We run our own machining lines, and our own fitters build, mount and repair the stations. Many stations need something that pushes a part along, stops it or holds it in a notch while the part still slides past sideways. We need a compact round-bodied pneumatic cylinder unit with a roller at its working end, the roller turning about an upright axis.

The work is pushed and is never fastened to the roller. It also drags the roller sideways. When back, the roller must leave the path of the work clear. Our own switches, on a bracket held by M4 screws, must be able to see the position from outside, above the unit. Air comes through two 6 mm tubes from our valve and throttles.

The unit lives among oil, coolant splash and swarf. Fitters must be able to renew the parts that wear from side load, and to exchange the air end without disturbing the guidance of the roller.

The frame offers M8 threads at the working end and pairs of M6 threads further back. On some stations the rear pairs are in an upright face, square to the main one.

| Item | Target or limit |
|---|---|
| Volume | 300 a year |
| Cylinder stroke | 40 mm |
| Load pushed | 200 N (20 kg), with twice that as theoretical thrust at 0.5 MPa |
| Return thrust at 0.5 MPa | at least 300 N |
| Supply | 0.5 MPa working, 1.0 MPa at most |
| Speed | up to 750 mm/s |
| Sideways load on the roller | 200 N, anywhere in the stroke |
| Roller proud of the front face when back | 2 mm at most |
| Line of push to either mounting face | 28 mm |
| Rear M6 pairs | 40 mm apart |
| Length, roller out | 360 mm at most |
| Cross-section | within 90 x 90 mm |
| Mass | 4 kg at most |

The designer's answer:

**Thrust sets the bore, side load the layout**

The push sets the bore. Twice 200 N at 0.5 MPa needs 800 mm² of piston. A 25 mm bore gives 491 mm² and 245 N, which is too little. A 32 mm bore gives 804 mm² and 402 N. With a 12 mm rod, 691 mm² is left for the return, or 346 N. A return spring would take its force out of a thrust that has 2 N to spare, so the cylinder is double-acting. At 1.0 MPa the roller may meet a solid stop with 804 N, and I size the thrust path for that.

The sideways 200 N decides the layout. The simplest unit carries the roller on the piston rod. With the rod out, its shoulder is 57 mm ahead of the middle of the rod bush, and the piston's wear ring is 38 mm behind it. Even a load at the shoulder puts 200 x (57 + 38) / 38 = 500 N on a bush of 12 x 8 mm, or 5.2 MPa, right beside the rod seal. A round rod also turns freely, so the roller wouldn't stay upright.

I therefore split the unit. A guide block on the M8 screws carries a thick plunger with the roller, and a plain cylinder on two feet only pushes and pulls. A floating coupling joins them.

**The plunger and its block**

The plunger is 29.96 mm in diameter and runs in 30 mm solid bronze bushes, 40 mm long in front and 20 mm behind. The roller has to pass through them. A bought sealed track roller of 28 x 8 mm on a 10 mm bore does so, with about 0.5 mm to spare at its corners. Its static rating of 1.7 kN is twice the 804 N.

I check the guide at both ends of the stroke:

- Roller out: the pin is 46.5 mm ahead of the front bush's middle, and the tail still fills about 11.5 mm of the rear bush. The front bush carries about 420 N on 30 x 40 mm, or 0.35 MPa. The rear one carries about 220 N, or 0.6 MPa.
- Roller back: only 10.5 mm of full shank is left in the front bush. It carries about 330 N, or 1.1 MPa. Bronze on a hardened, ground shank takes that with oil.

The plunger is C45, induction hardened. A dog-point screw in the block's base runs in a keyway under the plunger and keeps the roller upright. Underneath, the keyway is off the line of the side load, and its front end stays inside the block. The roller's pin is 42CrMo4. Only its 8 mm end is a press fit, and a shoulder and a circlip hold it both ways.

The block is C45, milled, 90 x 68 x 53 mm with a 10 mm flange reaching 37 mm further back. It weighs about 2 kg. Aluminium would save over a kilogram, but the 4 kg limit doesn't ask for it, and steel threads stand repeated repairs better. An open cup in the top takes oil, which runs over the front bush to the room between the two.

**A joint that pushes straight and lifts apart**

A rigid screwed joint would put every error of alignment into the rod. I use a T-head in an upright T-slot at the plunger's tail. The head floats about 0.5 mm to each side with the lips bearing properly, slides freely up and down, and has 0.6 mm of end play. It is crowned in front and falls away behind, so that it can rock.

The slot also serves the fitters. With the plunger back, its tail stands 20 mm behind the block's high part. Unbolt the feet, pull any pins, and the cylinder lifts straight out of the slot while the guide stays bolted down.

The end play has a price. At the end of a fast stroke the plunger crosses the gap and lands on the head, by my estimate with about 4 kN. In the 9 mm neck that is 4000 / 63.6 = 63 MPa, so neck roots and slot corners get 1.5 mm radii. The rod behind it is weaker: up to 4000 / 52.8 = 76 MPa in the 8.2 mm thread relief, and 4000 / 37.8 = 106 MPa of shear in the swaged head. Both must be worked out for fatigue. This needs a test.

A 3 mm laser-cut flag is clamped between the coupling and the rod nut. It rises 16 mm above the block, where the switches can see it. The coupling's flats hold it upright to about 6°, or 4 mm at its top, and the bracket must allow for that. Two M4 holes take the bracket. One is 10 mm off the centre line, because on the centre it would break into the bush seat.

**A thin tube and two covers**

The tube is 304 stainless, 33.7 mm outside, with a 0.85 mm wall. Hoop stress at 1.0 MPa is 32 / (2 x 0.85) = 19 MPa. That wall is too thin for threaded covers, and tie rods would need larger covers and more pieces. I press the tube onto the covers' spigots with anaerobic sealant and roll its ends into grooves. The joint can't be opened again, so a worn piston seal means a new cylinder. The rod seal can be renewed from the nose, behind a retaining ring.

The covers are turned from 6061-T6. Each has a port for a bought push-in elbow for 6 mm tube and a threaded M26 x 1.5 boss for its foot. The piston is aluminium, pressed and swaged onto a hard-chromed C45 rod. It carries one double-acting seal and an acetal wear ring, and a third groove stays empty for a magnet.

Moulded urethane bumpers stand 1 mm proud in both covers. The loose work doesn't return with the roller, so they stop only the ram: 0.5 x 0.7 kg x 0.75² = 0.2 J.

Fully out, the flag stops 3 mm from the block. If the bumper is squeezed flush (1 mm) and the bolts shift through all their play (0.9 mm), 1.1 mm remains.

The feet are 3 mm DC01, laser cut and bent, with the axis 28 mm above the sole. Sharing 804 N, each sees 402 x 25 / 82.5 = 122 MPa at the bend, under the 140 MPa that I count on. One foot alone would see 244 MPa, so both must be bolted. The cylinder turns about its rod, so the soles suit either mounting face. The block reaches 6 mm past the plane of an upright face, which must therefore begin behind it.

**Putting it together**

1. Press the bushes into the block. Fit the rod bush and the bumpers to the covers.
2. Press and swage the piston onto the rod, and add its seal and wear ring.
3. Slide the piston into the tube, press on the covers and roll the ends. Fit the rod seal. Behind a shield, put 1.5 MPa on both sides of the piston in every cylinder, to prove the rolled joints; 1 MPa is no more than the supply can give. Then test for leaks at 1 MPa.
4. Fit feet, elbows, rod nut, flag and coupling. Build the roller into the plunger and hook the plunger on.
5. Slide the plunger into the block from behind and fit the guide screw from below.

The guide screw means that the block must come off the frame before the plunger or bushes can be renewed. A puller can then grip a worn bush only by its inner end, where the relief between the bushes bares it. A relief of 31 mm would leave 0.2 mm of edge, so it is 32 mm, which leaves (32 - 30) / 2 - 0.3 = 0.7 mm beside the bush's chamfer. Before the block is released, pulling a pressed-in bush by that edge must be tried. Until then, a worn bush must be bored out.

**Against the brief**

- Volume: met. Every made piece suits 300 a year; the bumper needs a small mould.
- Stroke: met, 40 mm at the rod. The roller loses 0.6 mm to end play when it pushes.
- Thrust: met out, 402 N in theory for 400 N. Back, 346 N less friction must leave 300 N, which isn't shown until friction is measured. More than 46 N calls for a larger bore.
- Supply: the stresses hold at 1.0 MPa. The rolled joint is to be tested on every cylinder.
- Speed: 750 mm/s is to be tested, above all with the full load and side drag together, and for the end blows on the feet, which the 122 MPa leaves out. Bringing 20 kg to speed within the stroke takes at least 20 x 0.75² / (2 x 0.04) = 141 N. Beside the 200 N push, at most 61 N is left for friction, which must be worked out first; the bore may have to grow. Work driven back against the roller needs a slower setting.
- Side load: met for steady drag, a mean of 1.1 MPa at worst in the bushes, where CuSn8 carries over 10 MPa. The blow from stopping moving work isn't shown; it must be worked out from mass and speed.
- Roller when back: met, 0.6 mm proud from the end play, and 1.5 mm of the 2 mm with all the bolt play, once the coupling is set on its thread to take out the pieces' errors of length.
- Mounting: met, 28 mm to both faces and 40 mm between the M6 holes.
- Size: met, 320 mm long with the roller out. The section is 80 x 69 mm, or 68 x 74 mm with the cylinder turned.
- Mass: met, about 3 kg.
- Swarf and coolant: to be tested. The fork enters the block's mouth, so a wiper there would lose its shank. The hardened shoulder has to sweep the bush instead.
- Repair: met for roller, plunger and cylinder exchange, but not yet for the bushes. Until pulling them has been tried, they can be renewed only by boring out the old ones. The piston seal can't be renewed by itself.

The flag closes on the block and the roller draws back into it. Both can pinch a finger, so the station's guard must cover them.

design.py (build123d, millimetres) builds the pieces and their assembly, and ends with product, the parts list, where each made piece names the folder of its shop programs. Its other words: bodies: what moves as one, the first standing still; joins: how the copies of a body hold; joints: a tree, each at 0 in the pose drawn; holds_by: the pair that keeps a setting, or hand, or load; stops: copies that meet at the end of a range; order: each copy with the way it comes from, and how far; show: about six seconds of the product at work; stands: false if it is held, hung or bolted down; mounted: what a wall, door or bench holds; part_of: the larger machine; carries: the load of its use; yearly: how many are made in a year; spec: the ratings, loads, sizes and flows of such a product; drives: what moves each axis; tools: tool points with their payload. Part 1 of 2:

FILE: design.py
import math

from build123d import *


# ---- The axis
AXIS_Z = 28  # over the block's base, and over the soles of the feet
STROKE = 40  # between the bumpers; the flag then stops 3 short of the block, clear of the bumper's give and the bolts' play
STROKE_OUT = 25  # how far the piston stands from the rear bumper
BORE = 32
PRESSURE, PRESSURE_MAX = 0.5, 1.0  # MPa
WORK_LOAD = 200  # N, half of the thrust
PIN_PRESS, PISTON_PRESS = 0.025, 0.025  # interference in reamed holes
TUBE_PRESS = 0.06  # spigot within 0.01, bore ground to H7: 0.025 is left at worst

# ---- Guide block: origin under the middle of its front face
BLOCK_L, BLOCK_W, BLOCK_H = 90, 68, 53
FLANGE_L, FLANGE_T = 37, 10
BLOCK_EDGE, FLANGE_EDGE = 1, 0.5
BOLT_D, BOLT_ROW = 9, 25  # for M8 screws into the machine
CBORE_D = 14
CBORE_DEPTH = 15
CBORES = [(67.5, -BOLT_ROW), (80, BOLT_ROW)]
FLANGE_HOLES = [(118, side * BOLT_ROW) for side in (-1, 1)]
FLANGE_CSK_D = 11
SWITCH_HOLES = [(69, y) for y in (-10, BOLT_ROW)]  # for a switch bracket of the machine's
SWITCH_M, SWITCH_PITCH, SWITCH_DRILL = 4, 0.7, 3.3
SWITCH_THREAD, SWITCH_DEPTH = 6, 8.5
OIL_X, OIL_D = 24, 8
OIL_DEPTH, OIL_WAY = 5, 4  # a cup, and a way down to the front bush's back
CHANNEL_D, CHANNEL_DEPTH, CHANNEL_FROM, CHANNEL_TO = 16, 0.5, 21, 45  # a slit too low for swarf; it leads the oil over that bush to the room between the two
HOLE_EDGE = 0.5
GUIDE_D, GUIDE_BUSH_OD, GUIDE_BUSH_EDGE = 30, 34, 0.3  # solid bronze bushes to ISO 4379, oversize as sold and drawn as pressed in
GUIDE_BUSH_L, SHORT_BUSH_L = 40, 20  # the full round shank shuts 10 or more of the long one all through the stroke
GUIDE_RELIEF_D = 32  # between the bushes; it bares 0.7 of their inner ends for a puller
FRONT_SEAT_X, REAR_SEAT_X = 40.5, 57.5  # shoulders that the bushes stop on
GUIDE_SCREW_X = 52  # in the base: the keyway lies underneath, off the line of the side load, and stays 7 inside the block
GUIDE_SCREW_M, GUIDE_SCREW_PITCH, GUIDE_SCREW_L = 8, 1.25, 16  # keeps roller and flag upright
DOG_D, DOG_L, DOG_GAP = 5.5, 4, 0.5  # ISO 4028; run in until it touches, then backed off by the gap

# ---- Plunger: origin on the roller's pin
ROLLER_X = -11
ROLLER_D, ROLLER_W, ROLLER_BORE, ROLLER_EDGE = 28, 8, 10, 0.3  # track roller LR6000-2RS: sealed, greased for life, guided along its axis
ROLLER_HUB_D, ROLLER_SEAL_D, ROLLER_SEAL_SINK = 14.6, 22.6, 0.4
SHIM_D, SHIM_OUTER, SHIM_T = ROLLER_BORE, 16, 0.5  # DIN 988; they keep the tread off the cheeks
PIN_D, PIN_LEAD = ROLLER_BORE - 0.02, 0.4  # slides through the upper cheek and the roller
PIN_HOLE = 8  # only the pin's end is pressed, up to its shoulder, into the lower cheek, which lies on a hollow anvil
PIN_TIP_D, PIN_TIP_L = PIN_HOLE - 0.04, 1.5  # beyond the circlip's groove; it passes the hole freely
CLIP_GROOVE_D, CLIP_GROOVE_W, CLIP_PLAY = 7.6, 0.9, 0.1  # DIN 471 8 x 0.8 under the lower cheek: shoulder and circlip hold the pin both ways
CLIP_T, CLIP_LUG, CLIP_LUG_W, CLIP_B, CLIP_HOLE, CLIP_GAP = 0.8, 3.2, 2.4, 1.5, 1.2, 1.8
PLUNGER_D = GUIDE_D - 0.04  # f7
PLUNGER_NOSE, PLUNGER_TAIL = 11, 96  # its ends, before and behind the pin
NOSE_W, FORK_W, FORK_T = 13, 22, 17
FORK_GAP, FORK_LEAD, FORK_DEPTH = ROLLER_W + 2 * SHIM_T + 0.1, 0.5, ROLLER_D / 2 + 1
CLIP_Z = -FORK_T / 2 - CLIP_PLAY - CLIP_GROOVE_W  # the flank that the circlip bears on
SHANK_LEAD_L, SHANK_LEAD, TAIL_CHAMFER = 1, 0.3, 1  # the fork passes clear of the bush, and the hardened shoulder behind it sweeps the bore
ROOT_R = 0.5  # at the roots of the cheeks and in the keyway
KEYWAY_W, KEYWAY_DEPTH, KEYWAY_EDGE, KEYWAY_SPARE = DOG_D + 0.2, 4, 0.4, 2
KEYWAY_FROM = GUIDE_SCREW_X - ROLLER_X - STROKE_OUT - KEYWAY_SPARE

# ---- Floating coupling, which keeps side load and misalignment off the rod: origin on the face that bears on the flag
COUPLING_D, COUPLING_L, COUPLING_EDGE = 26, 21, 0.5
TEE_HEAD, TEE_AF, TEE_NECK, TEE_NECK_D = 6.5, 16, 7, 9  # the head's flats keep the flag upright, and take a spanner
TEE_CROWN_R, TEE_BACK_ANGLE = 30, 10  # both faces of the head fall away, so that it rocks over 5 degrees each way
TEE_FLOAT, TEE_END_PLAY = 1, 0.6  # room to each side, and along the axis; up and down it slides freely
TEE_ROOT_R, TSLOT_R = 1.5, 1.5  # at the roots of the neck and in the slot's corners, which stop the plunger at the end of each stroke
TSLOT_W, TSLOT_MOUTH, TSLOT_DEPTH = TEE_AF + 2 * TEE_FLOAT, TEE_NECK_D + TEE_ROOT_R + 2 * TEE_FLOAT, 11.5  # upright, so that the tail's whole sides bear in the bush
TSLOT_H = TEE_HEAD + TEE_END_PLAY
TSLOT_LIP = TSLOT_DEPTH - TSLOT_H
KEYWAY_TO = PLUNGER_TAIL - TSLOT_DEPTH + KEYWAY_SPARE  # it runs out into the T-slot
COUPLING_THREAD, COUPLING_DEPTH = 12.5, 16.5

# ---- Flag
FLAG_W, FLAG_H, FLAG_T, FLAG_HOLE, FLAG_CORNER = 26, 54, 3, 10.5, 0.5

# ---- Rod: origin on the shoulder behind its thread
ROD_SIZE = 12
ROD_D = ROD_SIZE - 0.06  # f8 once it carries 0.02 of chrome
ROD_M, ROD_PITCH, ROD_END, ROD_TAP_DRILL = 10, 1.25, 22, 8.8  # M10 x 1.25, its length
ROD_RELIEF_D, ROD_RELIEF_L = 8.2, 2.5
ROD_LEAD_L, ROD_LEAD = 1.5, 0.7  # the cone that opens the seal
ROD_AF, ROD_FLAT_L, ROD_FLAT_R = 10, 3.5, 3
ROD_STANDOUT = 4
ROD_TURN = 20
ROD_NUT_AF, ROD_NUT_T, ROD_NUT_GAP, ROD_NUT_TURN = 17, 6, 3, 22
SPIGOT_D, SWAGE_D, SWAGE_H, SWAGE_EDGE = 8, 10.5, 1.5, 0.5

# ---- Piston: origin on its rod side
PISTON_D, PISTON_L, PISTON_EDGE = BORE - 0.4, 19, 0.5
SEAL_GROOVE = (2.7, 3.25, 24)  # start, width, diameter
MAGNET_GROOVE = (7.3, 5.2, 25)  # empty in this version
WEAR_GROOVE = (13.7, 3.2, 29)
PISTON_SEAL_W, PISTON_SEAL_WAIST, PISTON_SEAL_SQUEEZE = 3, 1.3, 0.25  # each bead is squeezed so far, 11% of the section in all
WEAR_RING_D, WEAR_RING_W, WEAR_RING_SLIT = BORE - 0.1, 3, 1.5

# ---- Covers: origin on the face that bears on the foot, the tube toward +x, the port toward -y
BODY_L = 64 + STROKE
COVER_D, COVER_AF, COVER_L, COVER_EDGE = 37.5, 34.5, 15, 0.3
BOSS_M, BOSS_PITCH, BOSS_L, BOSS_PILOT, BOSS_EDGE = 26, 1.5, 13, 2.3, 1
TUBE_OD = 33.7
TUBE_LEAD_L, TUBE_LEAD = 1.7, 0.6  # the mouth is 33.2, and the piston seal 33.0 in its groove
NECK_D, GROOVE_W, RIDGE_X = 31.8, 0.8, 17.1  # the groove and the ridge ahead of the tube's end
CRIMP_DEPTH = 1.1  # the tube is rolled in at 45 degrees
CRIMP_X = RIDGE_X + GROOVE_W + CRIMP_DEPTH
COVER_END, COVER_LEAD = 21.5, 0.4
RECESS_X, RECESS_D, UNDERCUT_D, UNDERCUT_W = 19, 23.2, 24.4, 1.5  # holds the bumper
# The ports are Rp1/8 to ISO 7-1 (minor diameter 8.50 to 8.64), in whose full thread the R1/8 stud seals; Rc1/8 takes a taper tap
PORT_X, PORT_D, PORT_PITCH, PORT_DRILL, PORT_THREAD = 8, 9.73, 0.907, 8.6, 7.5
AIRWAY_D = 15  # round the rod, and through the bumpers
REAR_AIRWAY_X, ORIFICE_D = 17.5, 4
RING_BORE, RING_GROOVE_D, RING_GROOVE_W, RING_EDGE = 21, 22, 1.1, 1.5  # DIN 472 21 x 1, whose lugs clear the rod while it is squeezed in
RING_T, RING_LUG, RING_B, RING_HOLE, RING_GAP = 1, 4.2, 2.4, 2, 5
RETAINER_D, RETAINER_HOLE, RETAINER_T, RETAINER_PLAY = RING_BORE - 0.2, 13, 1, 0.1  # backs the seal's heel up to the root of its wiper lip
GLAND_D, GLAND_L, ROD_SEAL_SQUEEZE = 16, 4.4, 0.2
GLAND_X = -BOSS_L + RING_EDGE + RING_GROOVE_W + RETAINER_PLAY + RETAINER_T
LAND_D, LAND_L = 12.6, 0.8  # between seal and bush
ROD_BUSH_OD, ROD_BUSH_L = 14, 8  # wrapped bush to ISO 3547, oversize as sold and drawn as pressed in
ROD_BUSH_X = GLAND_X + GLAND_L + LAND_L
BUMPER_T, BUMPER_BEAD_D, BUMPER_BEAD_H = 3.5, 24.2, UNDERCUT_W - 0.1  # urethane of 95 Shore A, 1 proud of the cover
BUMPER_SLOTS, BUMPER_SLOT_W, BUMPER_SLOT_DEPTH = 4, 2, 0.8
DRILL_POINT = 118

# ---- Feet: origin where the axis leaves the upright's outer face; the sole points toward -x
FOOT_T = 3
FOOT_W, FOOT_L, FOOT_BEND, FOOT_CORNER = 55, 28, 2, 4
FOOT_TOP, FOOT_TOP_W, FOOT_TOP_R, FOOT_SHOULDER = 19, 27, 2, 19
FOOT_EYE = BOSS_M + 0.3
FOOT_HOLE_X, FOOT_HOLE_PITCH, FOOT_HOLE_D, FOOT_PIN_D, FOOT_SLOT_W = 20, 40, 6.8, 4, 7.5  # for M6 screws
NUT_AF, NUT_T, NUT_TURNS = 32, 8, (49, 42)

# ---- Push-in elbows, R1/8 for 6 mm tube: origin on the port's face, the tube goes in from +x
ELBOW_IN, ELBOW_HEX_Z, ELBOW_HEX_AF, ELBOW_HEX_H = 5.5, 2.2, 11, 3
ELBOW_BASE_D, ELBOW_BASE_Z, ELBOW_NECK_D, ELBOW_AXIS, ELBOW_ROUND = 11.8, 13, 10.4, 22, 3.5
ELBOW_MOUTH_D, ELBOW_MOUTH_FROM, ELBOW_MOUTH_TO = 12.4, 6.5, 14.3
ELBOW_REACH, ELBOW_COLLAR_D, ELBOW_COLLAR_T, ELBOW_TUBE = 17.3, 11.6, 1.4, 6
ELBOW_WAY, ELBOW_STEM_D, ELBOW_STEM_Z, ELBOW_POCKET_D, ELBOW_POCKET_X = 4.2, 8, 12, 9.4, 7.5
ELBOW_RING_Z, ELBOW_RING_CORD, ELBOW_SEAL_CORD, ELBOW_GRIP_X = 10, 1.2, 1.8, 9.6
ELBOW_BARB, ELBOW_BARB_L, ELBOW_BARB_Z, ELBOW_CATCH_X = 0.4, 1.2, 6.8, 13  # they keep body and collar captive
ELBOW_TURNS, ELBOW_STUD_TURNS = (32, 64), (15, 0)

# ---- Places along the axis
FLAG_X = ROLLER_X + PLUNGER_TAIL - TSLOT_DEPTH + TEE_HEAD + TEE_NECK + COUPLING_L
ROD_X = FLAG_X + FLAG_T + ROD_NUT_T + ROD_NUT_GAP
FRONT_X = ROD_X + STROKE_OUT + ROD_STANDOUT + BOSS_L
REAR_X = FRONT_X + BODY_L
PISTON_X = REAR_X - RECESS_X - BUMPER_T - STROKE_OUT - PISTON_L
ROD_L = PISTON_X - ROD_X

UP = (Align.CENTER, Align.CENTER, Align.MIN)
DOWN = (Align.CENTER, Align.CENTER, Align.MAX)


def outline(points, plane=Plane.XY):
    """A closed face through the points; for a piece turned about the plane's x they are (x, radius)."""
    with BuildSketch(plane) as face:
        with BuildLine():
            Polyline(*points, close=True)
        make_face()
    return face.sketch


def point_length(d):
    return d / 2 / math.tan(math.radians(DRILL_POINT / 2))


def drilled(d, depth):
    """Half the section of a blind hole from x = 0 toward -x, with the drill's point."""
    return [(0, 0), (0, d / 2), (-depth, d / 2), (-depth - point_length(d), 0)]


# ---- Guide unit

def make_guide_block():
    length, e, f = BLOCK_L + FLANGE_L, BLOCK_EDGE, FLANGE_EDGE
    side = [(e, 0), (length - e, 0), (length, e), (length, FLANGE_T - f), (length - f, FLANGE_T), (BLOCK_L, FLANGE_T),
            (BLOCK_L, BLOCK_H - e), (BLOCK_L - e, BLOCK_H), (e, BLOCK_H), (0, BLOCK_H - e), (0, e)]
    with BuildPart() as block:
        extrude(outline(side, Plane.XZ), amount=BLOCK_W / 2, both=True)
        step = block.edges().filter_by(lambda edge: edge.length > FLANGE_T and edge.center().X >= BLOCK_L - f / 2 and edge.center().Z >= FLANGE_T - f / 2)
        chamfer(step.filter_by(Axis.X) + step.filter_by(Axis.Z), f)
        with BuildSketch(Plane.YZ) as section:  # chamfers on the long edges
            Rectangle(BLOCK_W, BLOCK_H, align=(Align.CENTER, Align.MIN))
            chamfer(section.vertices(), e)
        extrude(amount=length, mode=Mode.INTERSECT)
        with BuildSketch() as plan:  # and on the upright corners
            Rectangle(length, BLOCK_W, align=(Align.MIN, Align.CENTER))
            chamfer(plan.vertices(), e)
        extrude(amount=BLOCK_H, mode=Mode.INTERSECT)
        seat, relief = GUIDE_BUSH_OD / 2, GUIDE_RELIEF_D / 2
        bore = [(0, 0), (0, seat + HOLE_EDGE), (HOLE_EDGE, seat), (FRONT_SEAT_X, seat), (FRONT_SEAT_X, relief), (REAR_SEAT_X, relief),
                (REAR_SEAT_X, seat), (BLOCK_L - HOLE_EDGE, seat), (BLOCK_L, seat + HOLE_EDGE), (BLOCK_L, 0)]
        revolve(outline(bore, Plane.XY.offset(AXIS_Z)), Axis((0, 0, AXIS_Z), (1, 0, 0)), mode=Mode.SUBTRACT)
        with Locations(*[(x, y, BLOCK_H) for x, y in CBORES]):
            CounterBoreHole(BOLT_D / 2, CBORE_D / 2, CBORE_DEPTH)
            Cone(CBORE_D / 2, CBORE_D / 2 + HOLE_EDGE / 2, HOLE_EDGE / 2, align=DOWN, mode=Mode.SUBTRACT)
        with Locations(*[(x, y, FLANGE_T) for x, y in FLANGE_HOLES]):
            CounterSinkHole(BOLT_D / 2, FLANGE_CSK_D / 2, counter_sink_angle=90)
        with Locations((OIL_X, 0, BLOCK_H)):
            CounterSinkHole(OIL_D / 2, OIL_D / 2 + HOLE_EDGE, OIL_DEPTH, 90)
            Cylinder(OIL_WAY / 2, BLOCK_H - AXIS_Z, align=DOWN, mode=Mode.SUBTRACT)
        with BuildSketch(Plane.YZ.offset(CHANNEL_FROM)):
            with Locations((0, AXIS_Z + seat + CHANNEL_DEPTH - CHANNEL_D / 2)):
                Circle(CHANNEL_D / 2)
        extrude(amount=CHANNEL_TO - CHANNEL_FROM, mode=Mode.SUBTRACT)
        with Locations(*[(x, y, BLOCK_H) for x, y in SWITCH_HOLES]):
            CounterSinkHole(SWITCH_M / 2, SWITCH_M / 2 + HOLE_EDGE / 2, SWITCH_THREAD, 90)
            Cylinder(SWITCH_DRILL / 2, SWITCH_DEPTH, align=DOWN, mode=Mode.SUBTRACT)
        with Locations(Location((GUIDE_SCREW_X, 0, 0), (180, 0, 0))):
            CounterSinkHole(GUIDE_SCREW_M / 2, GUIDE_SCREW_M / 2 + HOLE_EDGE, AXIS_Z, 90)
    return block.part


def solid_bush(length):
    """Stands on z = 0."""
    with BuildPart() as bush:
        Cylinder(GUIDE_BUSH_OD / 2, length, align=UP)
        Hole(GUIDE_D / 2)
        chamfer(bush.edges().filter_by(GeomType.CIRCLE), GUIDE_BUSH_EDGE)
    return bush.part


def make_guide_bush():
    return solid_bush(GUIDE_BUSH_L)


def make_short_guide_bush():
    return solid_bush(SHORT_BUSH_L)


def make_guide_screw():
    """Origin at the root of the dog, which points up."""
    body = GUIDE_SCREW_L - DOG_L
    with BuildPart() as screw:
        Cylinder(GUIDE_SCREW_M / 2, body, align=DOWN)
        chamfer(screw.edges().filter_by(GeomType.CIRCLE), GUIDE_SCREW_PITCH / 2)
        Cylinder(DOG_D / 2, DOG_L, align=UP)
        chamfer(screw.faces().sort_by(Axis.Z)[-1].edges(), 0.3)
        with BuildSketch(Plane.XY.offset(-body)):
            RegularPolygon(GUIDE_SCREW_M / 4, 6, major_radius=False)
        extrude(amount=5, mode=Mode.SUBTRACT)
    return screw.part


def keyway_edge_depth():
    """How far under the shank's crest the keyway's chamfer begins."""
    r = PLUNGER_D / 2
    return r - math.sqrt(r ** 2 - (KEYWAY_W / 2) ** 2) + KEYWAY_EDGE


def make_plunger():
    r, gap, length = PLUNGER_D / 2, FORK_GAP / 2, PLUNGER_NOSE + FORK_DEPTH
    section = [(-PLUNGER_NOSE, 0), (-PLUNGER_NOSE, r - SHANK_LEAD), (FORK_DEPTH, r - SHANK_LEAD), (FORK_DEPTH + SHANK_LEAD_L, r),
               (PLUNGER_TAIL - TAIL_CHAMFER, r), (PLUNGER_TAIL, r - TAIL_CHAMFER), (PLUNGER_TAIL, 0)]
    ahead = (Align.MAX, Align.CENTER)
    with BuildPart() as plunger:
        revolve(outline(section), Axis.X)
        with BuildSketch(Plane.XZ):
            with Locations(*[(FORK_DEPTH, side * (FORK_T + r) / 2) for side in (-1, 1)]):  # outer faces of the cheeks
                RectangleRounded(length + r, r, ROOT_R, align=ahead)
            with Locations((FORK_DEPTH, 0)):  # room for the roller, with its lead-in
                RectangleRounded(length + r, FORK_GAP, ROOT_R, align=ahead)
            Polygon((FORK_LEAD - PLUNGER_NOSE, -gap), (FORK_LEAD - PLUNGER_NOSE, gap), (-PLUNGER_NOSE, gap + FORK_LEAD), (-PLUNGER_NOSE, -gap - FORK_LEAD), align=None)
        extrude(amount=r, both=True, mode=Mode.SUBTRACT)
        with BuildSketch():
            with Locations((FORK_DEPTH, (FORK_W + r) / 2)):  # sides of the cheeks, and their taper
                RectangleRounded(length + r, r, ROOT_R, align=ahead)
            Polygon((-PLUNGER_NOSE, NOSE_W / 2), (0, FORK_W / 2), (0, r), (-PLUNGER_NOSE, r), align=None)
            mirror(about=Plane.XZ)
            with Locations((PLUNGER_TAIL, 0)):  # T-slot
                Rectangle(TSLOT_LIP, TSLOT_MOUTH, align=ahead)
            with Locations((PLUNGER_TAIL - TSLOT_LIP, 0)):
                RectangleRounded(TSLOT_H, TSLOT_W, TSLOT_R, align=ahead)
        extrude(amount=r, both=True, mode=Mode.SUBTRACT)
        with BuildPart(mode=Mode.SUBTRACT) as keyway:
            with BuildSketch(Plane.XY.offset(keyway_edge_depth() - r)):
                with Locations(((KEYWAY_FROM + KEYWAY_TO) / 2, 0)):
                    SlotCenterToCenter(KEYWAY_TO - KEYWAY_FROM, KEYWAY_W)
            extrude(amount=KEYWAY_DEPTH - keyway_edge_depth())
            fillet(keyway.faces().sort_by(Axis.Z)[-1].edges(), ROOT_R)
            extrude(keyway.faces().sort_by(Axis.Z)[0], amount=2 * keyway_edge_depth(), taper=-45)
        with Locations((0, 0, FORK_T / 2)):
            CounterSinkHole(ROLLER_BORE / 2, ROLLER_BORE / 2 + PIN_LEAD, FORK_T / 2, 90)
        with Locations((0, 0, -gap)):
            Cone(PIN_HOLE / 2, PIN_HOLE / 2 + PIN_LEAD, PIN_LEAD, align=DOWN, mode=Mode.SUBTRACT)
        Hole(PIN_HOLE / 2)
    return plunger.part


def make_roller():
    """The thick outer ring, with the balls and the two sunken seals as one."""
    with BuildPart() as roller:
        Cylinder(ROLLER_D / 2, ROLLER_W)
        fillet(roller.edges().filter_by(GeomType.CIRCLE), ROLLER_EDGE)
        with Locations(*[(0, 0, side * ROLLER_W / 2) for side in (-1, 1)]):
            Cylinder(ROLLER_SEAL_D / 2, 2 * ROLLER_SEAL_SINK, mode=Mode.SUBTRACT)
        Hole(ROLLER_HUB_D / 2 + 0.02)
    return roller.part


def make_roller_hub():
    with BuildPart() as hub:
        Cylinder(ROLLER_HUB_D / 2, ROLLER_W)
        Hole(ROLLER_BORE / 2)
        chamfer(hub.edges().filter_by(GeomType.CIRCLE).sort_by(SortBy.RADIUS)[:2], ROLLER_EDGE)
    return hub.part


def make_roller_shim():
    with BuildPart() as shim:
        with BuildSketch():
            Circle(SHIM_OUTER / 2)
            Circle(SHIM_D / 2 + 0.03, mode=Mode.SUBTRACT)  # the hole runs a little over the pin
        extrude(amount=SHIM_T)
    return shim.part


def pin_section():
    """From the tip, over the circlip's groove and the pressed end, up to the top, as (z, radius)."""
    end, r, e, top, shoulder = (PIN_HOLE + PIN_PRESS) / 2, PIN_D / 2, PIN_LEAD, FORK_T / 2, -FORK_GAP / 2
    tip, land, groove, lead = CLIP_Z - PIN_TIP_L, PIN_TIP_D / 2, CLIP_GROOVE_D / 2, CLIP_Z + CLIP_GROOVE_W
    return [(tip, land - e / 2), (tip + e, land), (CLIP_Z, land), (CLIP_Z, groove), (lead, groove), (lead, land), (lead + e, end),
            (shoulder, end), (shoulder, r - e / 2), (shoulder + e / 2, r), (top - e / 2, r), (top, r - e / 2)]


def make_roller_pin():
    with BuildPart() as pin:
        revolve(outline([(0, CLIP_Z - PIN_TIP_L), *[(r, z) for z, r in pin_section()], (0, FORK_T / 2)], Plane.XZ), Axis.Z)
    return pin.part


def make_pin_circlip():
    """Stands on z = 0, sprung into its groove, its gap toward -y."""
    inner, across = CLIP_GROOVE_D / 2, (CLIP_GAP + CLIP_LUG_W) / 2
    down = math.sqrt((inner + CLIP_LUG - CLIP_HOLE) ** 2 - across ** 2)
    with BuildPart() as ring:
        with BuildSketch() as flat:
            with Locations((0, 0.2 * CLIP_B)):
                Circle(inner + 0.8 * CLIP_B)  # the ring thins toward its lugs
            with Locations(*[(side * across, -0.6 * inner) for side in (-1, 1)]):
                Rectangle(CLIP_LUG_W, inner + CLIP_LUG, align=(Align.CENTER, Align.MAX))
            Circle(inner + CLIP_LUG, mode=Mode.INTERSECT)
            Circle(inner, mode=Mode.SUBTRACT)
            Rectangle(CLIP_GAP, inner + 2 * CLIP_LUG, align=(Align.CENTER, Align.MAX), mode=Mode.SUBTRACT)
            fillet(flat.vertices(), 0.15 * CLIP_B)
            with Locations(*[(side * across, -down) for side in (-1, 1)]):
                Circle(CLIP_HOLE / 2, mode=Mode.SUBTRACT)  # for the pliers
        extrude(amount=CLIP_T)
    return ring.part


def coupling_section():
    """From the crown's apex over head and neck to the face that bears on the flag. The head is TEE_HEAD thick where the slot's lips hold it."""
    r, neck, e, apex = COUPLING_D / 2, TEE_NECK_D / 2, COUPLING_EDGE, -COUPLING_L - TEE_NECK - TEE_HEAD
    crown = TEE_CROWN_R - math.sqrt(TEE_CROWN_R ** 2 - r ** 2)
    back = [(apex + TEE_HEAD + (TSLOT_MOUTH / 2 - y) * math.tan(math.radians(TEE_BACK_ANGLE)), y) for y in (r, neck)]
    return [(apex, 0), (apex + crown, r), *back, (-COUPLING_L, neck), (-COUPLING_L, r - e), (e - COUPLING_L, r), (-e, r), (0, r - e)]


def make_coupling():
    apex, *section = coupling_section()
    with BuildPart() as coupling:
        with BuildSketch() as half:
            with BuildLine():
                RadiusArc(apex, section[0], TEE_CROWN_R)
                Polyline(*section, (0, 0), apex)
            make_face()
            fillet(half.vertices().group_by(Axis.Y)[1], TEE_ROOT_R)  # both ends of the neck
        revolve(axis=Axis.X)
        with Locations(*[(apex[0], side * (TEE_AF + COUPLING_D) / 2, 0) for side in (-1, 1)]):
            Box(2 * TEE_HEAD, COUPLING_D, COUPLING_D, mode=Mode.SUBTRACT)
        revolve(outline(drilled(ROD_TAP_DRILL, COUPLING_DEPTH)), Axis.X, mode=Mode.SUBTRACT)
        with Locations(Plane.YZ):
            CounterSinkHole(ROD_M / 2, ROD_M / 2 + HOLE_EDGE / 2, COUPLING_THREAD, 90)
    return coupling.part


def make_flag():
    """Flat on z = 0, the rod's hole at the origin, the blade toward +y."""
    with BuildPart() as flag:
        with BuildSketch():
            with Locations((0, (FLAG_H - FLAG_W) / 2)):
                RectangleRounded(FLAG_W, FLAG_H, FLAG_CORNER)
            Circle(FLAG_HOLE / 2, mode=Mode.SUBTRACT)
        extrude(amount=FLAG_T)
    return flag.part


# ---- Cylinder

def rod_end_section():
    """From the tip to the full diameter."""
    m, relief, r = ROD_M / 2, ROD_RELIEF_D / 2, ROD_D / 2
    return [(-ROD_END, m - 1), (1 - ROD_END, m), (-ROD_RELIEF_L - (m - relief), m), (-ROD_RELIEF_L, relief), (0, relief), (0, r - ROD_LEAD), (ROD_LEAD_L, r)]


def rod_tail_section(swaged):
    """From the piston's shoulder to the axis. Before it is swaged over the piston, the end is plain."""
    spigot, through = (SPIGOT_D + PISTON_PRESS) / 2, ROD_L + PISTON_L
    if swaged:
        head, end = SWAGE_D / 2, through + SWAGE_H
        return [(ROD_L, spigot), (through, spigot), (through, head), (end - SWAGE_EDGE, head), (end, head - SWAGE_EDGE), (end, 0)]
    end = through + round(SWAGE_H * (SWAGE_D / SPIGOT_D) ** 2, 1)
    return [(ROD_L, spigot), (end - SWAGE_EDGE, spigot), (end, spigot - SWAGE_EDGE), (end, 0)]


def make_rod(swaged=True):
    with BuildPart() as rod:
        revolve(outline([(-ROD_END, 0), *rod_end_section(), (ROD_L, ROD_D / 2), *rod_tail_section(swaged)]), Axis.X)
        with BuildSketch():  # spanner flats; retracted, they end 1 short of the seal's wiper lip
            with Locations(*[(0, side * (ROD_AF + ROD_SIZE) / 2) for side in (-1, 1)]):
                RectangleRounded(2 * (ROD_FLAT_L + ROD_FLAT_R), ROD_SIZE, ROD_FLAT_R)
            with Locations((-ROD_SIZE, 0)):
                Rectangle(2 * ROD_SIZE, 4 * ROD_SIZE, mode=Mode.SUBTRACT)
        extrude(amount=ROD_SIZE, both=True, mode=Mode.SUBTRACT)
    return rod.part


def nut_section(af, thickness):
    """The turned faces of a hexagon nut, with their 30 degree chamfers."""
    face, corner = af / 2 - 0.3, af / math.sqrt(3) + 0.2
    drop = (corner - face) * math.tan(math.radians(30))
    return [(0, face), (drop, corner), (thickness - drop, corner), (thickness, face)]


def hexagon_nut(af, thickness, thread):
    with BuildPart() as nut:
        with BuildSketch(Plane.YZ):
            RegularPolygon(af / 2, 6, major_radius=False)
        extrude(amount=thickness)
        revolve(outline([(0, thread / 2), *nut_section(af, thickness), (thickness, thread / 2)]), Axis.X, mode=Mode.INTERSECT)
    return nut.part


def make_rod_nut():
    return hexagon_nut(ROD_NUT_AF, ROD_NUT_T, ROD_M)


def make_mounting_nut():
    return hexagon_nut(NUT_AF, NUT_T, BOSS_M)


def make_piston():
    r, e, hole = PISTON_D / 2, PISTON_EDGE, SPIGOT_D / 2
    with BuildPart() as piston:
        revolve(outline([(0, hole + e), (0, r - e), (e, r), (PISTON_L - e, r), (PISTON_L, r - e), (PISTON_L, hole), (e, hole)]), Axis.X)
        with BuildSketch():
            for start, width, d in (SEAL_GROOVE, MAGNET_GROOVE, WEAR_GROOVE):
                with Locations((start, d / 2)):
                    Rectangle(width, r, align=Align.MIN)
        revolve(axis=Axis.X, mode=Mode.SUBTRACT)
    return piston.part


def make_piston_seal():
    """Two beads on a springy waist, drawn at its free size."""
    inner, outer = SEAL_GROOVE[2] / 2 - PISTON_SEAL_SQUEEZE, BORE / 2 + PISTON_SEAL_SQUEEZE
    bead = (outer - inner) / 3
    with BuildPart() as seal:
        with BuildSketch():
            with Locations((0, inner + bead / 2), (0, outer - bead / 2)):
                SlotOverall(PISTON_SEAL_W, bead)
            with Locations((0, (inner + outer) / 2)):
                Rectangle(PISTON_SEAL_WAIST, outer - inner - bead)
        revolve(axis=Axis.X)
    return seal.part


def make_wear_ring():
    with BuildPart() as ring:
        with BuildSketch(Plane.YZ):
            Circle(WEAR_RING_D / 2)
            Circle(WEAR_GROOVE[2] / 2, mode=Mode.SUBTRACT)
            Rectangle(WEAR_RING_SLIT, WEAR_RING_D, align=(Align.CENTER, Align.MIN), mode=Mode.SUBTRACT)
        extrude(amount=WEAR_RING_W)
    return ring.part


def tube_end_section(rolled):
    """From the bore round the tube's front end. Before it is rolled into the cover's groove, the end is plain."""
    r, s = BORE / 2, TUBE_OD / 2
    if rolled:
        slant, tip = (s - r - TUBE_LEAD) * math.sin(math.radians(45)), (CRIMP_X - CRIMP_DEPTH, r - CRIMP_DEPTH)
        return [(CRIMP_X, r), tip, (tip[0] - slant, tip[1] + slant), (CRIMP_X - (s - r) * math.tan(math.radians(22.5)), s)]
    return [(RIDGE_X + TUBE_LEAD_L, r), (RIDGE_X, r + TUBE_LEAD), (RIDGE_X, s)]


def make_tube(rolled=True):
    """Origin on the front cover's seat."""
    end = tube_end_section(rolled)
    with BuildPart() as tube:
        revolve(outline([*end, *[(BODY_L - x, y) for x, y in reversed(end)]]), Axis.X)
    return tube.part


def boss_section():
    """From the end of the threaded boss to the cover's full diameter."""
    m, r = BOSS_M / 2, COVER_D / 2
    return [(-BOSS_L, m - BOSS_EDGE), (BOSS_EDGE - BOSS_L, m), (0, m), (0, r - COVER_EDGE), (COVER_EDGE, r)]


def spigot_section():
    """From the cover's full diameter, over the ridge and the crimp groove, to its inner face."""
    r, neck, ridge, seat = COVER_D / 2, NECK_D / 2, TUBE_OD / 2, (BORE + TUBE_PRESS) / 2
    floor = seat - CRIMP_DEPTH
    return [(COVER_L - COVER_EDGE, r), (COVER_L, r - COVER_EDGE), (COVER_L, neck), (COVER_L + GROOVE_W, neck), (COVER_L + GROOVE_W + ridge - neck, ridge),
            (RIDGE_X, ridge), (RIDGE_X, floor), (RIDGE_X + GROOVE_W, floor), (CRIMP_X, seat), (COVER_END - COVER_LEAD, seat), (COVER_END, seat - COVER_LEAD)]


def recess_section():
    """From the inner face to the floor of the bumper's recess."""
    r, u, lip = RECESS_D / 2, UNDERCUT_D / 2, RECESS_X + UNDERCUT_W
    return [(COVER_END, r + COVER_LEAD), (COVER_END - COVER_LEAD, r), (lip, r), (lip, u), (RECESS_X, u)]


def bush_seat_section():
    """From the recess's floor to the land that the rod bush stops on."""
    a, b, mouth = AIRWAY_D / 2, ROD_BUSH_OD / 2, ROD_BUSH_X + ROD_BUSH_L
    return [(RECESS_X, a), (mouth + 1, a), (mouth, b), (ROD_BUSH_X, b), (ROD_BUSH_X, LAND_D / 2)]


def gland_section():
    """From the nose's face to the land behind the rod seal, without the ring's groove."""
    r, g = RING_BORE / 2, GLAND_D / 2
    return [(-BOSS_L, r + 0.3), (0.3 - BOSS_L, r), (GLAND_X, r), (GLAND_X, g + 0.3), (GLAND_X + 0.5, g), (GLAND_X + GLAND_L, g), (GLAND_X + GLAND_L, LAND_D / 2)]


def cover(inside):
    """What both covers share: the turned outside, four flats and the port."""
    with BuildPart() as part:
        revolve(outline([*boss_section(), *spigot_section(), *recess_section(), *inside]), Axis.X)
        with BuildSketch(Plane.YZ):
            Rectangle(COVER_AF, COVER_AF)
        extrude(amount=COVER_END, both=True, mode=Mode.INTERSECT)
        with Locations(Plane((PORT_X, -COVER_AF / 2, 0), z_dir=(0, -1, 0))):
            CounterSinkHole(PORT_D / 2, PORT_D / 2 + HOLE_EDGE, PORT_THREAD, 90)
            Cylinder(PORT_DRILL / 2, COVER_AF / 2, align=DOWN, mode=Mode.SUBTRACT)
    return part.part


def make_front_cover():
    with BuildPart() as front:
        add(cover([*bush_seat_section(), *reversed(gland_section())]))
        with BuildSketch():
            with Locations((RING_EDGE - BOSS_L, 0)):
                Rectangle(RING_GROOVE_W, RING_GROOVE_D / 2, align=Align.MIN)
        revolve(axis=Axis.X, mode=Mode.SUBTRACT)
    return front.part


def make_rear_cover():
    airway = [(RECESS_X, AIRWAY_D / 2), (REAR_AIRWAY_X, AIRWAY_D / 2), (REAR_AIRWAY_X - point_length(AIRWAY_D), 0), (-BOSS_L, 0)]
    with BuildPart() as rear:
        add(cover(airway))
        revolve(outline(drilled(ORIFICE_D, RECESS_X - PORT_X - ORIFICE_D / 2), Plane((RECESS_X, 0, 0))), Axis.X, mode=Mode.SUBTRACT)
        revolve(outline(drilled(PORT_DRILL, ORIFICE_D / 2), Plane((PORT_X, 0, 0), x_dir=(0, -1, 0))), Axis((PORT_X, 0, 0), (0, 1, 0)), mode=Mode.SUBTRACT)
    return rear.part


def make_bumper():
    """Stands on z = 0; the bead snaps into the cover, the slots let air under the piston."""
    r, bead, hole, lip = RECESS_D / 2, BUMPER_BEAD_D / 2, AIRWAY_D / 2, BUMPER_BEAD_H
    section = [(hole + 0.05, 0), (r, 0), (bead, 0.8), (bead, lip), (r - 0.05, lip), (r - 0.15, BUMPER_T), (hole + 0.1, BUMPER_T), (hole, lip)]
    with BuildPart() as bumper:
        revolve(outline(section, Plane.XZ), Axis.Z)
        with Locations((0, 0, BUMPER_T)), PolarLocations((r + hole) / 2, BUMPER_SLOTS):
            Box(r, BUMPER_SLOT_W, BUMPER_SLOT_DEPTH, align=DOWN, mode=Mode.SUBTRACT)
    return bumper.part


def make_rod_bush():
    """Stands on z = 0, its joint toward -y."""
    r, s, length = ROD_SIZE / 2, ROD_BUSH_OD / 2, ROD_BUSH_L
    lead, edge = 0.6 * (s - r), 0.2 * (s - r)
    section = [(r + edge, 0), (s - edge, 0), (s, lead), (s, length - lead), (s - edge, length), (r + edge, length), (r, length - edge), (r, edge)]
    with BuildPart() as bush:
        revolve(outline(section, Plane.XZ), Axis.Z)
        with Locations((0, -s, 0)):
            Box(0.2, ROD_BUSH_OD, length, align=UP, mode=Mode.SUBTRACT)
    return bush.part


def make_rod_seal():
    """A U-cup with a wiper lip through the retainer, drawn at its free size; the heel lies on x = 0."""
    r, g, s, length = ROD_SIZE / 2, GLAND_D / 2, ROD_SEAL_SQUEEZE, GLAND_L - 0.2
    section = [(0, g - 0.1), (length / 2, g - 0.1), (length - 0.4, g + s), (length, g - 0.2), (length, g - 0.6), (length / 2, (r + g) / 2), (length, r + 0.6),
               (length, r + 0.2), (length - 0.4, r - s), (length / 2, r + 0.1), (0.3, r + 0.1), (-0.9, r - 0.05), (-0.9, r + 0.3), (0, r + 0.45)]
    with BuildPart() as seal:
        revolve(outline(section), Axis.X)
    return seal.part


def make_seal_retainer():
    with BuildPart() as retainer:
        Cylinder(RETAINER_D / 2, RETAINER_T, align=UP)
        Hole(RETAINER_HOLE / 2)
    return retainer.part


def make_retaining_ring():
    outer = RING_GROOVE_D / 2  # it presses on the groove's floor
    reach, across = outer - RING_LUG + RING_HOLE, RING_GAP / 2 + RING_HOLE
    turn = math.asin(across / reach)
    with BuildPart() as ring:
        with BuildSketch() as flat:
            Circle(outer + RING_B)
            with Locations((0, -0.2 * RING_B)):
                Circle(outer - 0.8 * RING_B, mode=Mode.SUBTRACT)  # the ring thins toward its lugs
            with Locations(Location((0, 0, 0), (0, 0, math.degrees(turn)))):
                with Locations((-RING_GAP / 4, -outer)):
                    Rectangle(2 * RING_HOLE + RING_GAP / 2, 2 * RING_LUG)
            mirror(about=Plane.YZ)
            Circle(outer, mode=Mode.INTERSECT)
            Rectangle(RING_GAP, 2 * outer, align=(Align.CENTER, Align.MAX), mode=Mode.SUBTRACT)
            fillet(flat.vertices(), 0.2 * RING_B)
            with Locations(*[(side * across, -reach * math.cos(turn)) for side in (-1, 1)]):
                Circle(RING_HOLE / 2, mode=Mode.SUBTRACT)  # for the pliers
        extrude(amount=RING_T)
    return ring.part


def foot(slotted):
    inner, half = AXIS_Z - FOOT_T, FOOT_W / 2
    with BuildPart() as part:
        with BuildSketch() as angle:
            Polygon((0, -FOOT_TOP), (0, AXIS_Z), (-FOOT_L, AXIS_Z), (-FOOT_L, inner), (-FOOT_T, inner), (-FOOT_T, -FOOT_TOP), align=None)
            fillet(angle.vertices().sort_by_distance((0, AXIS_Z, 0))[0], FOOT_BEND + FOOT_T)
            fillet(angle.vertices().sort_by_distance((-FOOT_T, inner, 0))[0], FOOT_BEND)
        extrude(amount=half, both=True)
        fillet(part.edges().filter_by(Axis.Y).group_by(Axis.X)[0], FOOT_CORNER)
        with BuildSketch(Plane.YZ) as upright:
            Polygon((-FOOT_TOP, -FOOT_TOP_W / 2), (FOOT_SHOULDER, -half), (AXIS_Z, -half), (AXIS_Z, half), (FOOT_SHOULDER, half), (-FOOT_TOP, FOOT_TOP_W / 2), align=None)
            fillet(upright.vertices().group_by(Axis.X)[0], FOOT_TOP_R)
            Circle(FOOT_EYE / 2, mode=Mode.SUBTRACT)
        extrude(amount=-FOOT_L, mode=Mode.INTERSECT)
        with BuildSketch(Plane.XZ.offset(-AXIS_Z)):
            with Locations((-FOOT_HOLE_X, 0)):
                Circle(FOOT_PIN_D / 2)
                with GridLocations(0, FOOT_HOLE_PITCH, 1, 2):
                    Circle(FOOT_HOLE_D / 2)
            if slotted:
                with Locations((-FOOT_HOLE_X, half)):
                    SlotCenterToCenter(FOOT_W - FOOT_HOLE_PITCH, FOOT_SLOT_W, rotation=90)
        extrude(amount=FOOT_T, mode=Mode.SUBTRACT)
    return part.part


def make_front_foot():
    return foot(slotted=False)


def make_rear_foot():
    return foot(slotted=True)


# ---- Push-in elbow

ELBOW_LEG = Plane.XY.offset(ELBOW_AXIS)
ELBOW_LEG_AXIS = Axis((0, 0, ELBOW_AXIS), (1, 0, 0))


def make_elbow_stud():
    with BuildPart() as stud:
        with Locations((0, 0, -ELBOW_IN)):
            Cylinder(PORT_D / 2, ELBOW_IN + ELBOW_HEX_Z, align=UP)
        chamfer(stud.faces().sort_by(Axis.Z)[0].edges(), 0.5)
        with BuildPart():  # the hexagon, its corners chamfered
            with BuildSketch(Plane.XY.offset(ELBOW_HEX_Z)):
                RegularPolygon(ELBOW_HEX_AF / 2, 6, major_radius=False)
            extrude(amount=ELBOW_HEX_H)
            turned = [(0, 0), *nut_section(ELBOW_HEX_AF, ELBOW_HEX_H), (ELBOW_HEX_H, 0)]
            revolve(outline([(r, ELBOW_HEX_Z + z) for z, r in turned], Plane.XZ), Axis.Z, mode=Mode.INTERSECT)
        Cylinder(ELBOW_STEM_D / 2, ELBOW_STEM_Z, align=UP)  # the body swivels on this
        with Locations((0, 0, ELBOW_BARB_Z)):
            Cone(ELBOW_STEM_D / 2 + ELBOW_BARB, ELBOW_STEM_D / 2, ELBOW_BARB_L, align=UP)
        with BuildSketch(Plane.XZ):
            with Locations((ELBOW_STEM_D / 2, ELBOW_RING_Z)):
                Rectangle(1.6 * ELBOW_RING_CORD, 1.35 * ELBOW_RING_CORD)
        revolve(axis=Axis.Z, mode=Mode.SUBTRACT)
        Hole(ELBOW_WAY / 2)
    return stud.part


def make_elbow_body():
    base, neck, mouth, foot_z = ELBOW_BASE_D / 2, ELBOW_NECK_D / 2, ELBOW_MOUTH_D / 2, ELBOW_HEX_Z + ELBOW_HEX_H
    top, leg, pocket, tube = ELBOW_AXIS + neck, neck - 0.15, ELBOW_POCKET_D / 2, ELBOW_TUBE / 2 + 0.05
    with BuildPart() as body:
        revolve(outline([(0, foot_z), (base, foot_z), (base, ELBOW_BASE_Z - 0.8), (neck, ELBOW_BASE_Z), (neck, top), (0, top)], Plane.XZ), Axis.Z)
        fillet(body.faces().sort_by(Axis.Z)[-1].edges(), ELBOW_ROUND)
        revolve(outline([(0, 0), (0, leg), (ELBOW_MOUTH_FROM - 0.8, leg), (ELBOW_MOUTH_FROM, mouth), (ELBOW_MOUTH_TO - 0.4, mouth),
                         (ELBOW_MOUTH_TO, mouth - 0.4), (ELBOW_MOUTH_TO, 0)], ELBOW_LEG), ELBOW_LEG_AXIS)
        Cylinder(ELBOW_STEM_D / 2 + 0.03, ELBOW_STEM_Z + 0.1, align=UP, mode=Mode.SUBTRACT)
        with Locations((0, 0, ELBOW_BARB_Z)):
            Cylinder(ELBOW_STEM_D / 2 + ELBOW_BARB + 0.03, ELBOW_BARB_L, align=UP, mode=Mode.SUBTRACT)
        Cylinder(ELBOW_WAY / 2, ELBOW_AXIS + ELBOW_WAY / 2 + 0.3, align=UP, mode=Mode.SUBTRACT)
        revolve(outline([(0, 0), (0, ELBOW_WAY / 2 - 0.1), (ELBOW_TUBE / 2, ELBOW_WAY / 2 - 0.1), (ELBOW_TUBE / 2, tube), (ELBOW_POCKET_X, tube), (ELBOW_POCKET_X, pocket),
                         (ELBOW_CATCH_X, pocket), (ELBOW_CATCH_X, pocket - ELBOW_BARB), (ELBOW_MOUTH_TO, pocket - ELBOW_BARB), (ELBOW_MOUTH_TO, 0)], ELBOW_LEG), ELBOW_LEG_AXIS, mode=Mode.SUBTRACT)
    return body.part


def make_elbow_collar():
    r, pocket, tube, under = ELBOW_COLLAR_D / 2, ELBOW_POCKET_D / 2 - 0.02, ELBOW_TUBE / 2 + 0.05, ELBOW_REACH - ELBOW_COLLAR_T
    start = ELBOW_GRIP_X + 0.3
    section = [(start, tube), (start, tube + 0.3), (ELBOW_CATCH_X - ELBOW_BARB_L, pocket), (ELBOW_CATCH_X, pocket), (ELBOW_CATCH_X, pocket - ELBOW_BARB), (under, pocket - ELBOW_BARB), (under, r),
               (ELBOW_REACH - 0.4, r), (ELBOW_REACH, r - 0.4), (ELBOW_REACH, tube + 0.4), (ELBOW_REACH - 0.4, tube)]
    with BuildPart() as collar:
        revolve(outline(section, ELBOW_LEG), ELBOW_LEG_AXIS)
    return collar.part


def make_elbow_gripper():
    with BuildPart() as gripper:
        with BuildSketch(Plane.YZ.offset(ELBOW_GRIP_X)):
            with Locations((0, ELBOW_AXIS)):
                Circle(ELBOW_POCKET_D / 2)
                Circle(ELBOW_TUBE / 2 - 0.2, mode=Mode.SUBTRACT)
                with PolarLocations(ELBOW_TUBE / 2, 8):  # slits between the teeth
                    Rectangle(1.8, 0.5, mode=Mode.SUBTRACT)
        extrude(amount=0.3)
    return gripper.part


def make_elbow_tube_seal():
    with BuildPart() as seal:
        with Locations(Location((ELBOW_POCKET_X + ELBOW_SEAL_CORD / 2, 0, ELBOW_AXIS), (0, 90, 0))):
            Torus((ELBOW_POCKET_D - ELBOW_SEAL_CORD) / 2, ELBOW_SEAL_CORD / 2)
    return seal.part


def make_elbow_swivel_seal():
    with BuildPart() as seal:
        with Locations((0, 0, ELBOW_RING_Z)):
            Torus(ELBOW_STEM_D / 2 - 0.4 * ELBOW_RING_CORD, ELBOW_RING_CORD / 2)
    return seal.part


# ---- Places

def on_axis(x, turn=0):
    """For a piece drawn along x, turned about the axis."""
    return Location((x, 0, AXIS_Z), (turn, 0, 0))


def across_axis(x, way=1):
    """For a piece drawn along z, which then points along the axis; its y points up."""
    return Plane((x, 0, AXIS_Z), x_dir=(0, way, 0), z_dir=(way, 0, 0)).location


def on_port(x, turn):
    a = math.radians(turn)
    return Plane((x, -COVER_AF / 2, AXIS_Z), x_dir=(math.cos(a), 0, math.sin(a)), z_dir=(0, -1, 0)).location

PORTS = (FRONT_X + PORT_X, REAR_X - PORT_X)
ELBOWS = [on_port(x, turn) for x, turn in zip(PORTS, ELBOW_TURNS)]
STUDS = [on_port(x, turn) for x, turn in zip(PORTS, ELBOW_STUD_TURNS)]

if __name__ == "__main__":
    shim, bumper, mounting_nut = make_roller_shim(), make_bumper(), make_mounting_nut()
    stud, elbow, collar = make_elbow_stud(), make_elbow_body(), make_elbow_collar()
    gripper, tube_seal, swivel_seal = make_elbow_gripper(), make_elbow_tube_seal(), make_elbow_swivel_seal()
    assembly = Compound(children=[
        Location() * make_guide_block(),  # Guide block-1
        across_axis(FRONT_SEAT_X - GUIDE_BUSH_L) * make_guide_bush(),  # Guide bush-1
        across_axis(REAR_SEAT_X) * make_short_guide_bush(),  # Short guide bush-1
        Location((GUIDE_SCREW_X, 0, AXIS_Z - GUIDE_D / 2 - DOG_GAP)) * make_guide_screw(),  # Guide screw-1
        on_axis(ROLLER_X) * make_plunger(),  # Plunger-1
        on_axis(ROLLER_X) * make_roller(),  # Roller-1
        on_axis(ROLLER_X) * make_roller_hub(),  # Roller hub-1
        *[on_axis(ROLLER_X) * Pos(0, 0, z) * shim for z in (-ROLLER_W / 2 - SHIM_T, ROLLER_W / 2)],  # Roller shim
        on_axis(ROLLER_X) * make_roller_pin(),  # Roller pin-1
        on_axis(ROLLER_X) * Pos(0, 0, CLIP_Z) * make_pin_circlip(),  # Pin circlip-1
        on_axis(FLAG_X) * make_coupling(),  # Coupling-1
        across_axis(FLAG_X) * make_flag(),  # Flag-1
        on_axis(FLAG_X + FLAG_T, ROD_NUT_TURN) * make_rod_nut(),  # Rod nut-1
        on_axis(ROD_X, ROD_TURN) * make_rod(),  # Rod-1
        on_axis(PISTON_X) * make_piston(),  # Piston-1
        on_axis(PISTON_X + SEAL_GROOVE[0] + SEAL_GROOVE[1] / 2) * make_piston_seal(),  # Piston seal-1
        on_axis(PISTON_X + WEAR_GROOVE[0] + (WEAR_GROOVE[1] - WEAR_RING_W) / 2) * make_wear_ring(),  # Wear ring-1
        on_axis(FRONT_X) * make_tube(),  # Tube-1
        on_axis(FRONT_X) * make_front_cover(),  # Front cover-1
        on_axis(REAR_X) * Rot(0, 180, 0) * make_rear_cover(),  # Rear cover-1
        across_axis(FRONT_X + RECESS_X) * bumper,  # Bumper-1
        across_axis(REAR_X - RECESS_X, -1) * bumper,  # Bumper-2
        across_axis(FRONT_X + ROD_BUSH_X) * Rot(0, 0, 180) * make_rod_bush(),  # Rod bush-1
        on_axis(FRONT_X + GLAND_X) * make_rod_seal(),  # Rod seal-1
        across_axis(FRONT_X + GLAND_X - RETAINER_T) * make_seal_retainer(),  # Seal retainer-1
        across_axis(FRONT_X - BOSS_L + RING_EDGE) * make_retaining_ring(),  # Retaining ring-1
        on_axis(FRONT_X) * make_front_foot(),  # Front foot-1
        on_axis(REAR_X + FOOT_T) * make_rear_foot(),  # Rear foot-1
        on_axis(FRONT_X - FOOT_T - NUT_T, NUT_TURNS[0]) * mounting_nut,  # Mounting nut-1
        on_axis(REAR_X + FOOT_T, NUT_TURNS[1]) * mounting_nut,  # Mounting nut-2
        *[place * stud for place in STUDS],  # Elbow stud
        *[place * elbow for place in ELBOWS],  # Elbow body
        *[place * collar for place in ELBOWS],  # Elbow collar
        *[place * gripper for place in ELBOWS],  # Elbow gripper
        *[place * tube_seal for place in ELBOWS],  # Elbow tube seal
        *[place * swivel_seal for place in ELBOWS],  # Elbow swivel seal
    ])


def thread(male, d, pitch, start, end):
    return {"male": male, "d": d, "pitch": pitch, "from": list(start), "to": list(end)}


def made(folder, material, finish, **more):
    return {"folder": folder, "material": material, "finish": finish, **more}


def bought(name, material, finish, **more):
    return {"bought": name, "material": material, "finish": finish, **more}


BLACKENED = "#4a4541 blackened steel"
ELBOW = "push-in elbow R1/8 with thread sealant, 6 mm tube, swivelling, 10 bar"
ELBOW_PARTS = ("Elbow stud", "Elbow body", "Elbow collar", "Elbow gripper", "Elbow tube seal", "Elbow swivel seal")
SWIVELS = ("front elbow", "rear elbow")
TRACK_ROLLER = "sealed ball bearing track roller LR6000-2RS, 10 x 28 x 8, static 1.7 kN"
COVER_THREADS = [thread(True, BOSS_M, BOSS_PITCH, (-BOSS_L, 0, 0), (-BOSS_PILOT, 0, 0)),
                 thread(False, PORT_D, PORT_PITCH, (PORT_X, -COVER_AF / 2, 0), (PORT_X, PORT_THREAD - COVER_AF / 2, 0))]
PISTON_AREA = math.pi * BORE ** 2 / 4
EXTENDED, RETRACTED = STROKE - STROKE_OUT, -STROKE_OUT
MOUTHS = [list((place * Pos(ELBOW_REACH - 1, 0, ELBOW_AXIS)).position) for place in ELBOWS]
LEFT, RIGHT = [-1, 0, 0], [1, 0, 0]

# Supply: filtered air, 0.5 MPa (1.0 at most), 0.36 litres of free air a cycle, by two 6 mm tubes from the machine's 5/2 valve and meter-out throttles.
# The rear elbow extends the rod (402 N), the front elbow retracts it (346 N); the machine's stop circuit dumps the supply.
# The unit has no cable, board or sensor. The switches that read the flag, and the guard over flag and roller, which pinch, are the machine's
product = {
    "name": "Pneumatic roller plunger unit, 32 mm bore",
    "yearly": 300,
    "pieces": {
        "Guide block": made("guide_block", "steel C45", BLACKENED),
        "Plunger": made("plunger", "steel C45", BLACKENED),
        "Roller pin": made("roller_pin", "alloy steel 42CrMo4", BLACKENED),
        "Coupling": made("coupling", "steel C45", BLACKENED, threads=[thread(False, ROD_M, ROD_PITCH, (0, 0, 0), (-COUPLING_THREAD, 0, 0))]),
        "Flag": made("flag", "mild steel S235", BLACKENED),
        "Rod": made("rod", "steel C45", "chrome", set=True, threads=[thread(True, ROD_M, ROD_PITCH, (-ROD_END, 0, 0), (-ROD_RELIEF_L, 0, 0))]),
        "Piston": made("piston", "aluminium 6061-T6", "aluminium"),
        "Wear ring": made("wear_ring", "acetal (POM)", "white plastic", flexible=True),
        "Tube": made("tube", "stainless steel 304", "#b3ac9c stainless steel", set=True),
        "Front cover": made("front_cover", "aluminium 6061-T6", "#d6d1bf anodised aluminium", threads=COVER_THREADS),
        "Rear cover": made("rear_cover", "aluminium 6061-T6", "#d6d1bf anodised aluminium", threads=COVER_THREADS),
        "Bumper": made("bumper", "TPU", "#c9b458 plastic"),
        "Seal retainer": made("seal_retainer", "stainless steel 304", "stainless steel"),
        "Front foot": made("front_foot", "steel DC01", "#a89a72 nickel"),
        "Rear foot": made("rear_foot", "steel DC01", "#a89a72 nickel"),
        "Mounting nut": made("mounting_nut", "free-cutting steel 11SMnPb30", "#c4b183 nickel", threads=[thread(False, BOSS_M, BOSS_PITCH, (0, 0, 0), (NUT_T, 0, 0))]),
        "Rod nut": bought("thin hexagon nut JIS B 1181 M10 x 1.25, 17 across flats", "steel", "#b09a64 zinc steel", threads=[thread(False, ROD_M, ROD_PITCH, (0, 0, 0), (ROD_NUT_T, 0, 0))]),
        "Guide bush": bought("solid bronze bush ISO 4379 C 30 x 34 x 40, CuSn8", "phosphor bronze", "bronze", grams=71),
        "Short guide bush": bought("solid bronze bush ISO 4379 C 30 x 34 x 20, CuSn8", "phosphor bronze", "bronze", grams=35),
        "Guide screw": bought("dog point set screw ISO 4028 M8 x 16", "alloy steel 45H", "blackened steel",
                              threads=[thread(True, GUIDE_SCREW_M, GUIDE_SCREW_PITCH, (0, 0, DOG_L - GUIDE_SCREW_L), (0, 0, 0))]),
        "Roller": bought(TRACK_ROLLER, "bearing steel 100Cr6", "#7d756a steel", grams=18),
        "Roller hub": bought(TRACK_ROLLER, "bearing steel 100Cr6", "bright steel", grams=5),
        "Roller shim": bought("shim ring 10 x 16 x 0.5, steel, DIN 988", "steel strip, cold rolled", "steel", grams=0.481),
        "Pin circlip": bought("shaft circlip DIN 471 8 x 0.8, groove 7.6 x 0.9", "spring steel", "blackened spring steel", grams=0.235, flexible=True),
        "Rod bush": bought("wrapped composite bush 12 x 14 x 8", "mild steel strip with sintered bronze and PTFE lining", "bronze", grams=2.4),
        "Rod seal": bought("pneumatic rod seal with wiper lip 12 x 16 x 4.2, NBR, 10 bar", "rubber NBR", "black rubber"),
        "Piston seal": bought("double-acting pneumatic piston seal 32 x 24 x 3, NBR, 10 bar", "rubber NBR", "black rubber"),
        "Retaining ring": bought("bore circlip DIN 472 21 x 1, groove 22 x 1.1", "spring steel", "blackened spring steel", grams=1),
        "Elbow stud": bought(ELBOW, "brass", "brass", threads=[thread(True, PORT_D, PORT_PITCH, (0, 0, ELBOW_HEX_Z), (0, 0, -ELBOW_IN))]),
        "Elbow body": bought(ELBOW, "PBT", "black plastic"),
        "Elbow collar": bought(ELBOW, "acetal (POM)", "black plastic"),
        "Elbow gripper": bought(ELBOW, "stainless steel 301", "stainless steel"),
        "Elbow tube seal": bought(ELBOW, "rubber NBR", "black rubber"),
        "Elbow swivel seal": bought(ELBOW, "rubber NBR", "black rubber"),
    },
    "bodies": {
        "frame": ["Guide block-1", "Tube-1"],  # two units, which only the machine's frame joins
        # the plunger floats on the coupling
        "ram": ["Piston-1", "Piston seal-1", "Wear ring-1", "Rod-1", "Rod nut-1", "Flag-1", "Coupling-1", "Plunger-1", "Roller pin-1",
                "Pin circlip-1", "Roller hub-1", "Roller shim-1", "Roller shim-2"],
        "roller": ["Roller-1"],
        **{name: [f"{part}-{n}" for part in ELBOW_PARTS[1:-1]] for n, name in enumerate(SWIVELS, 1)},
    },
    "joins": [
        ["Guide bush-1", "Guide block-1", "press"], ["Short guide bush-1", "Guide block-1", "press"],
        ["Guide screw-1", "Guide block-1", "glue"],  # screwed in with a thread locking compound that a key can undo
        ["Roller pin-1", "Plunger-1", "press"], ["Pin circlip-1", "Roller pin-1", "snap"],
        ["Rod-1", "Piston-1", "stake"],  # pressed on wet with anaerobic sealant, then swaged
        ["Rod bush-1", "Front cover-1", "press"],
        ["Tube-1", "Front cover-1", "crimp"], ["Tube-1", "Rear cover-1", "crimp"],
        ["Bumper-1", "Front cover-1", "snap"], ["Bumper-2", "Rear cover-1", "snap"], ["Retaining ring-1", "Front cover-1", "snap"],
    ],
    "joints": [
        {"name": "stroke", "type": "slide", "on": "frame", "moves": "ram", "at": [FRONT_X, 0, AXIS_Z], "axis": LEFT, "range": [RETRACTED, EXTENDED]},
        {"name": "roller", "type": "hinge", "on": "ram", "moves": "roller", "at": [ROLLER_X, 0, AXIS_Z], "axis": [0, 0, 1]},
        *[{"name": name, "type": "hinge", "on": "frame", "moves": name, "at": [x, -COVER_AF / 2, AXIS_Z], "axis": [0, -1, 0], "holds_by": [f"Elbow swivel seal-{n}", f"Elbow body-{n}"]}
          for n, (name, x) in enumerate(zip(SWIVELS, PORTS), 1)],
    ],
    "stops": [
        {"joint": "stroke", "at": EXTENDED, "between": ["Piston-1", "Bumper-1"]},
        {"joint": "stroke", "at": RETRACTED, "between": ["Piston-1", "Bumper-2"]},
    ],
    # rated and peak are the thrust out at 0.5 and 1 MPa, before friction; back it is 14% less
    "drives": [{"joint": "stroke", "by": ["Tube-1", "Piston-1"], "rated": round(PRESSURE * PISTON_AREA), "peak": round(PRESSURE_MAX * PISTON_AREA), "speed": 750, "brake": False}],
    "tools": [{"on": "Roller-1", "at": [ROLLER_X, 0, AXIS_Z], "payload_kg": 20}],
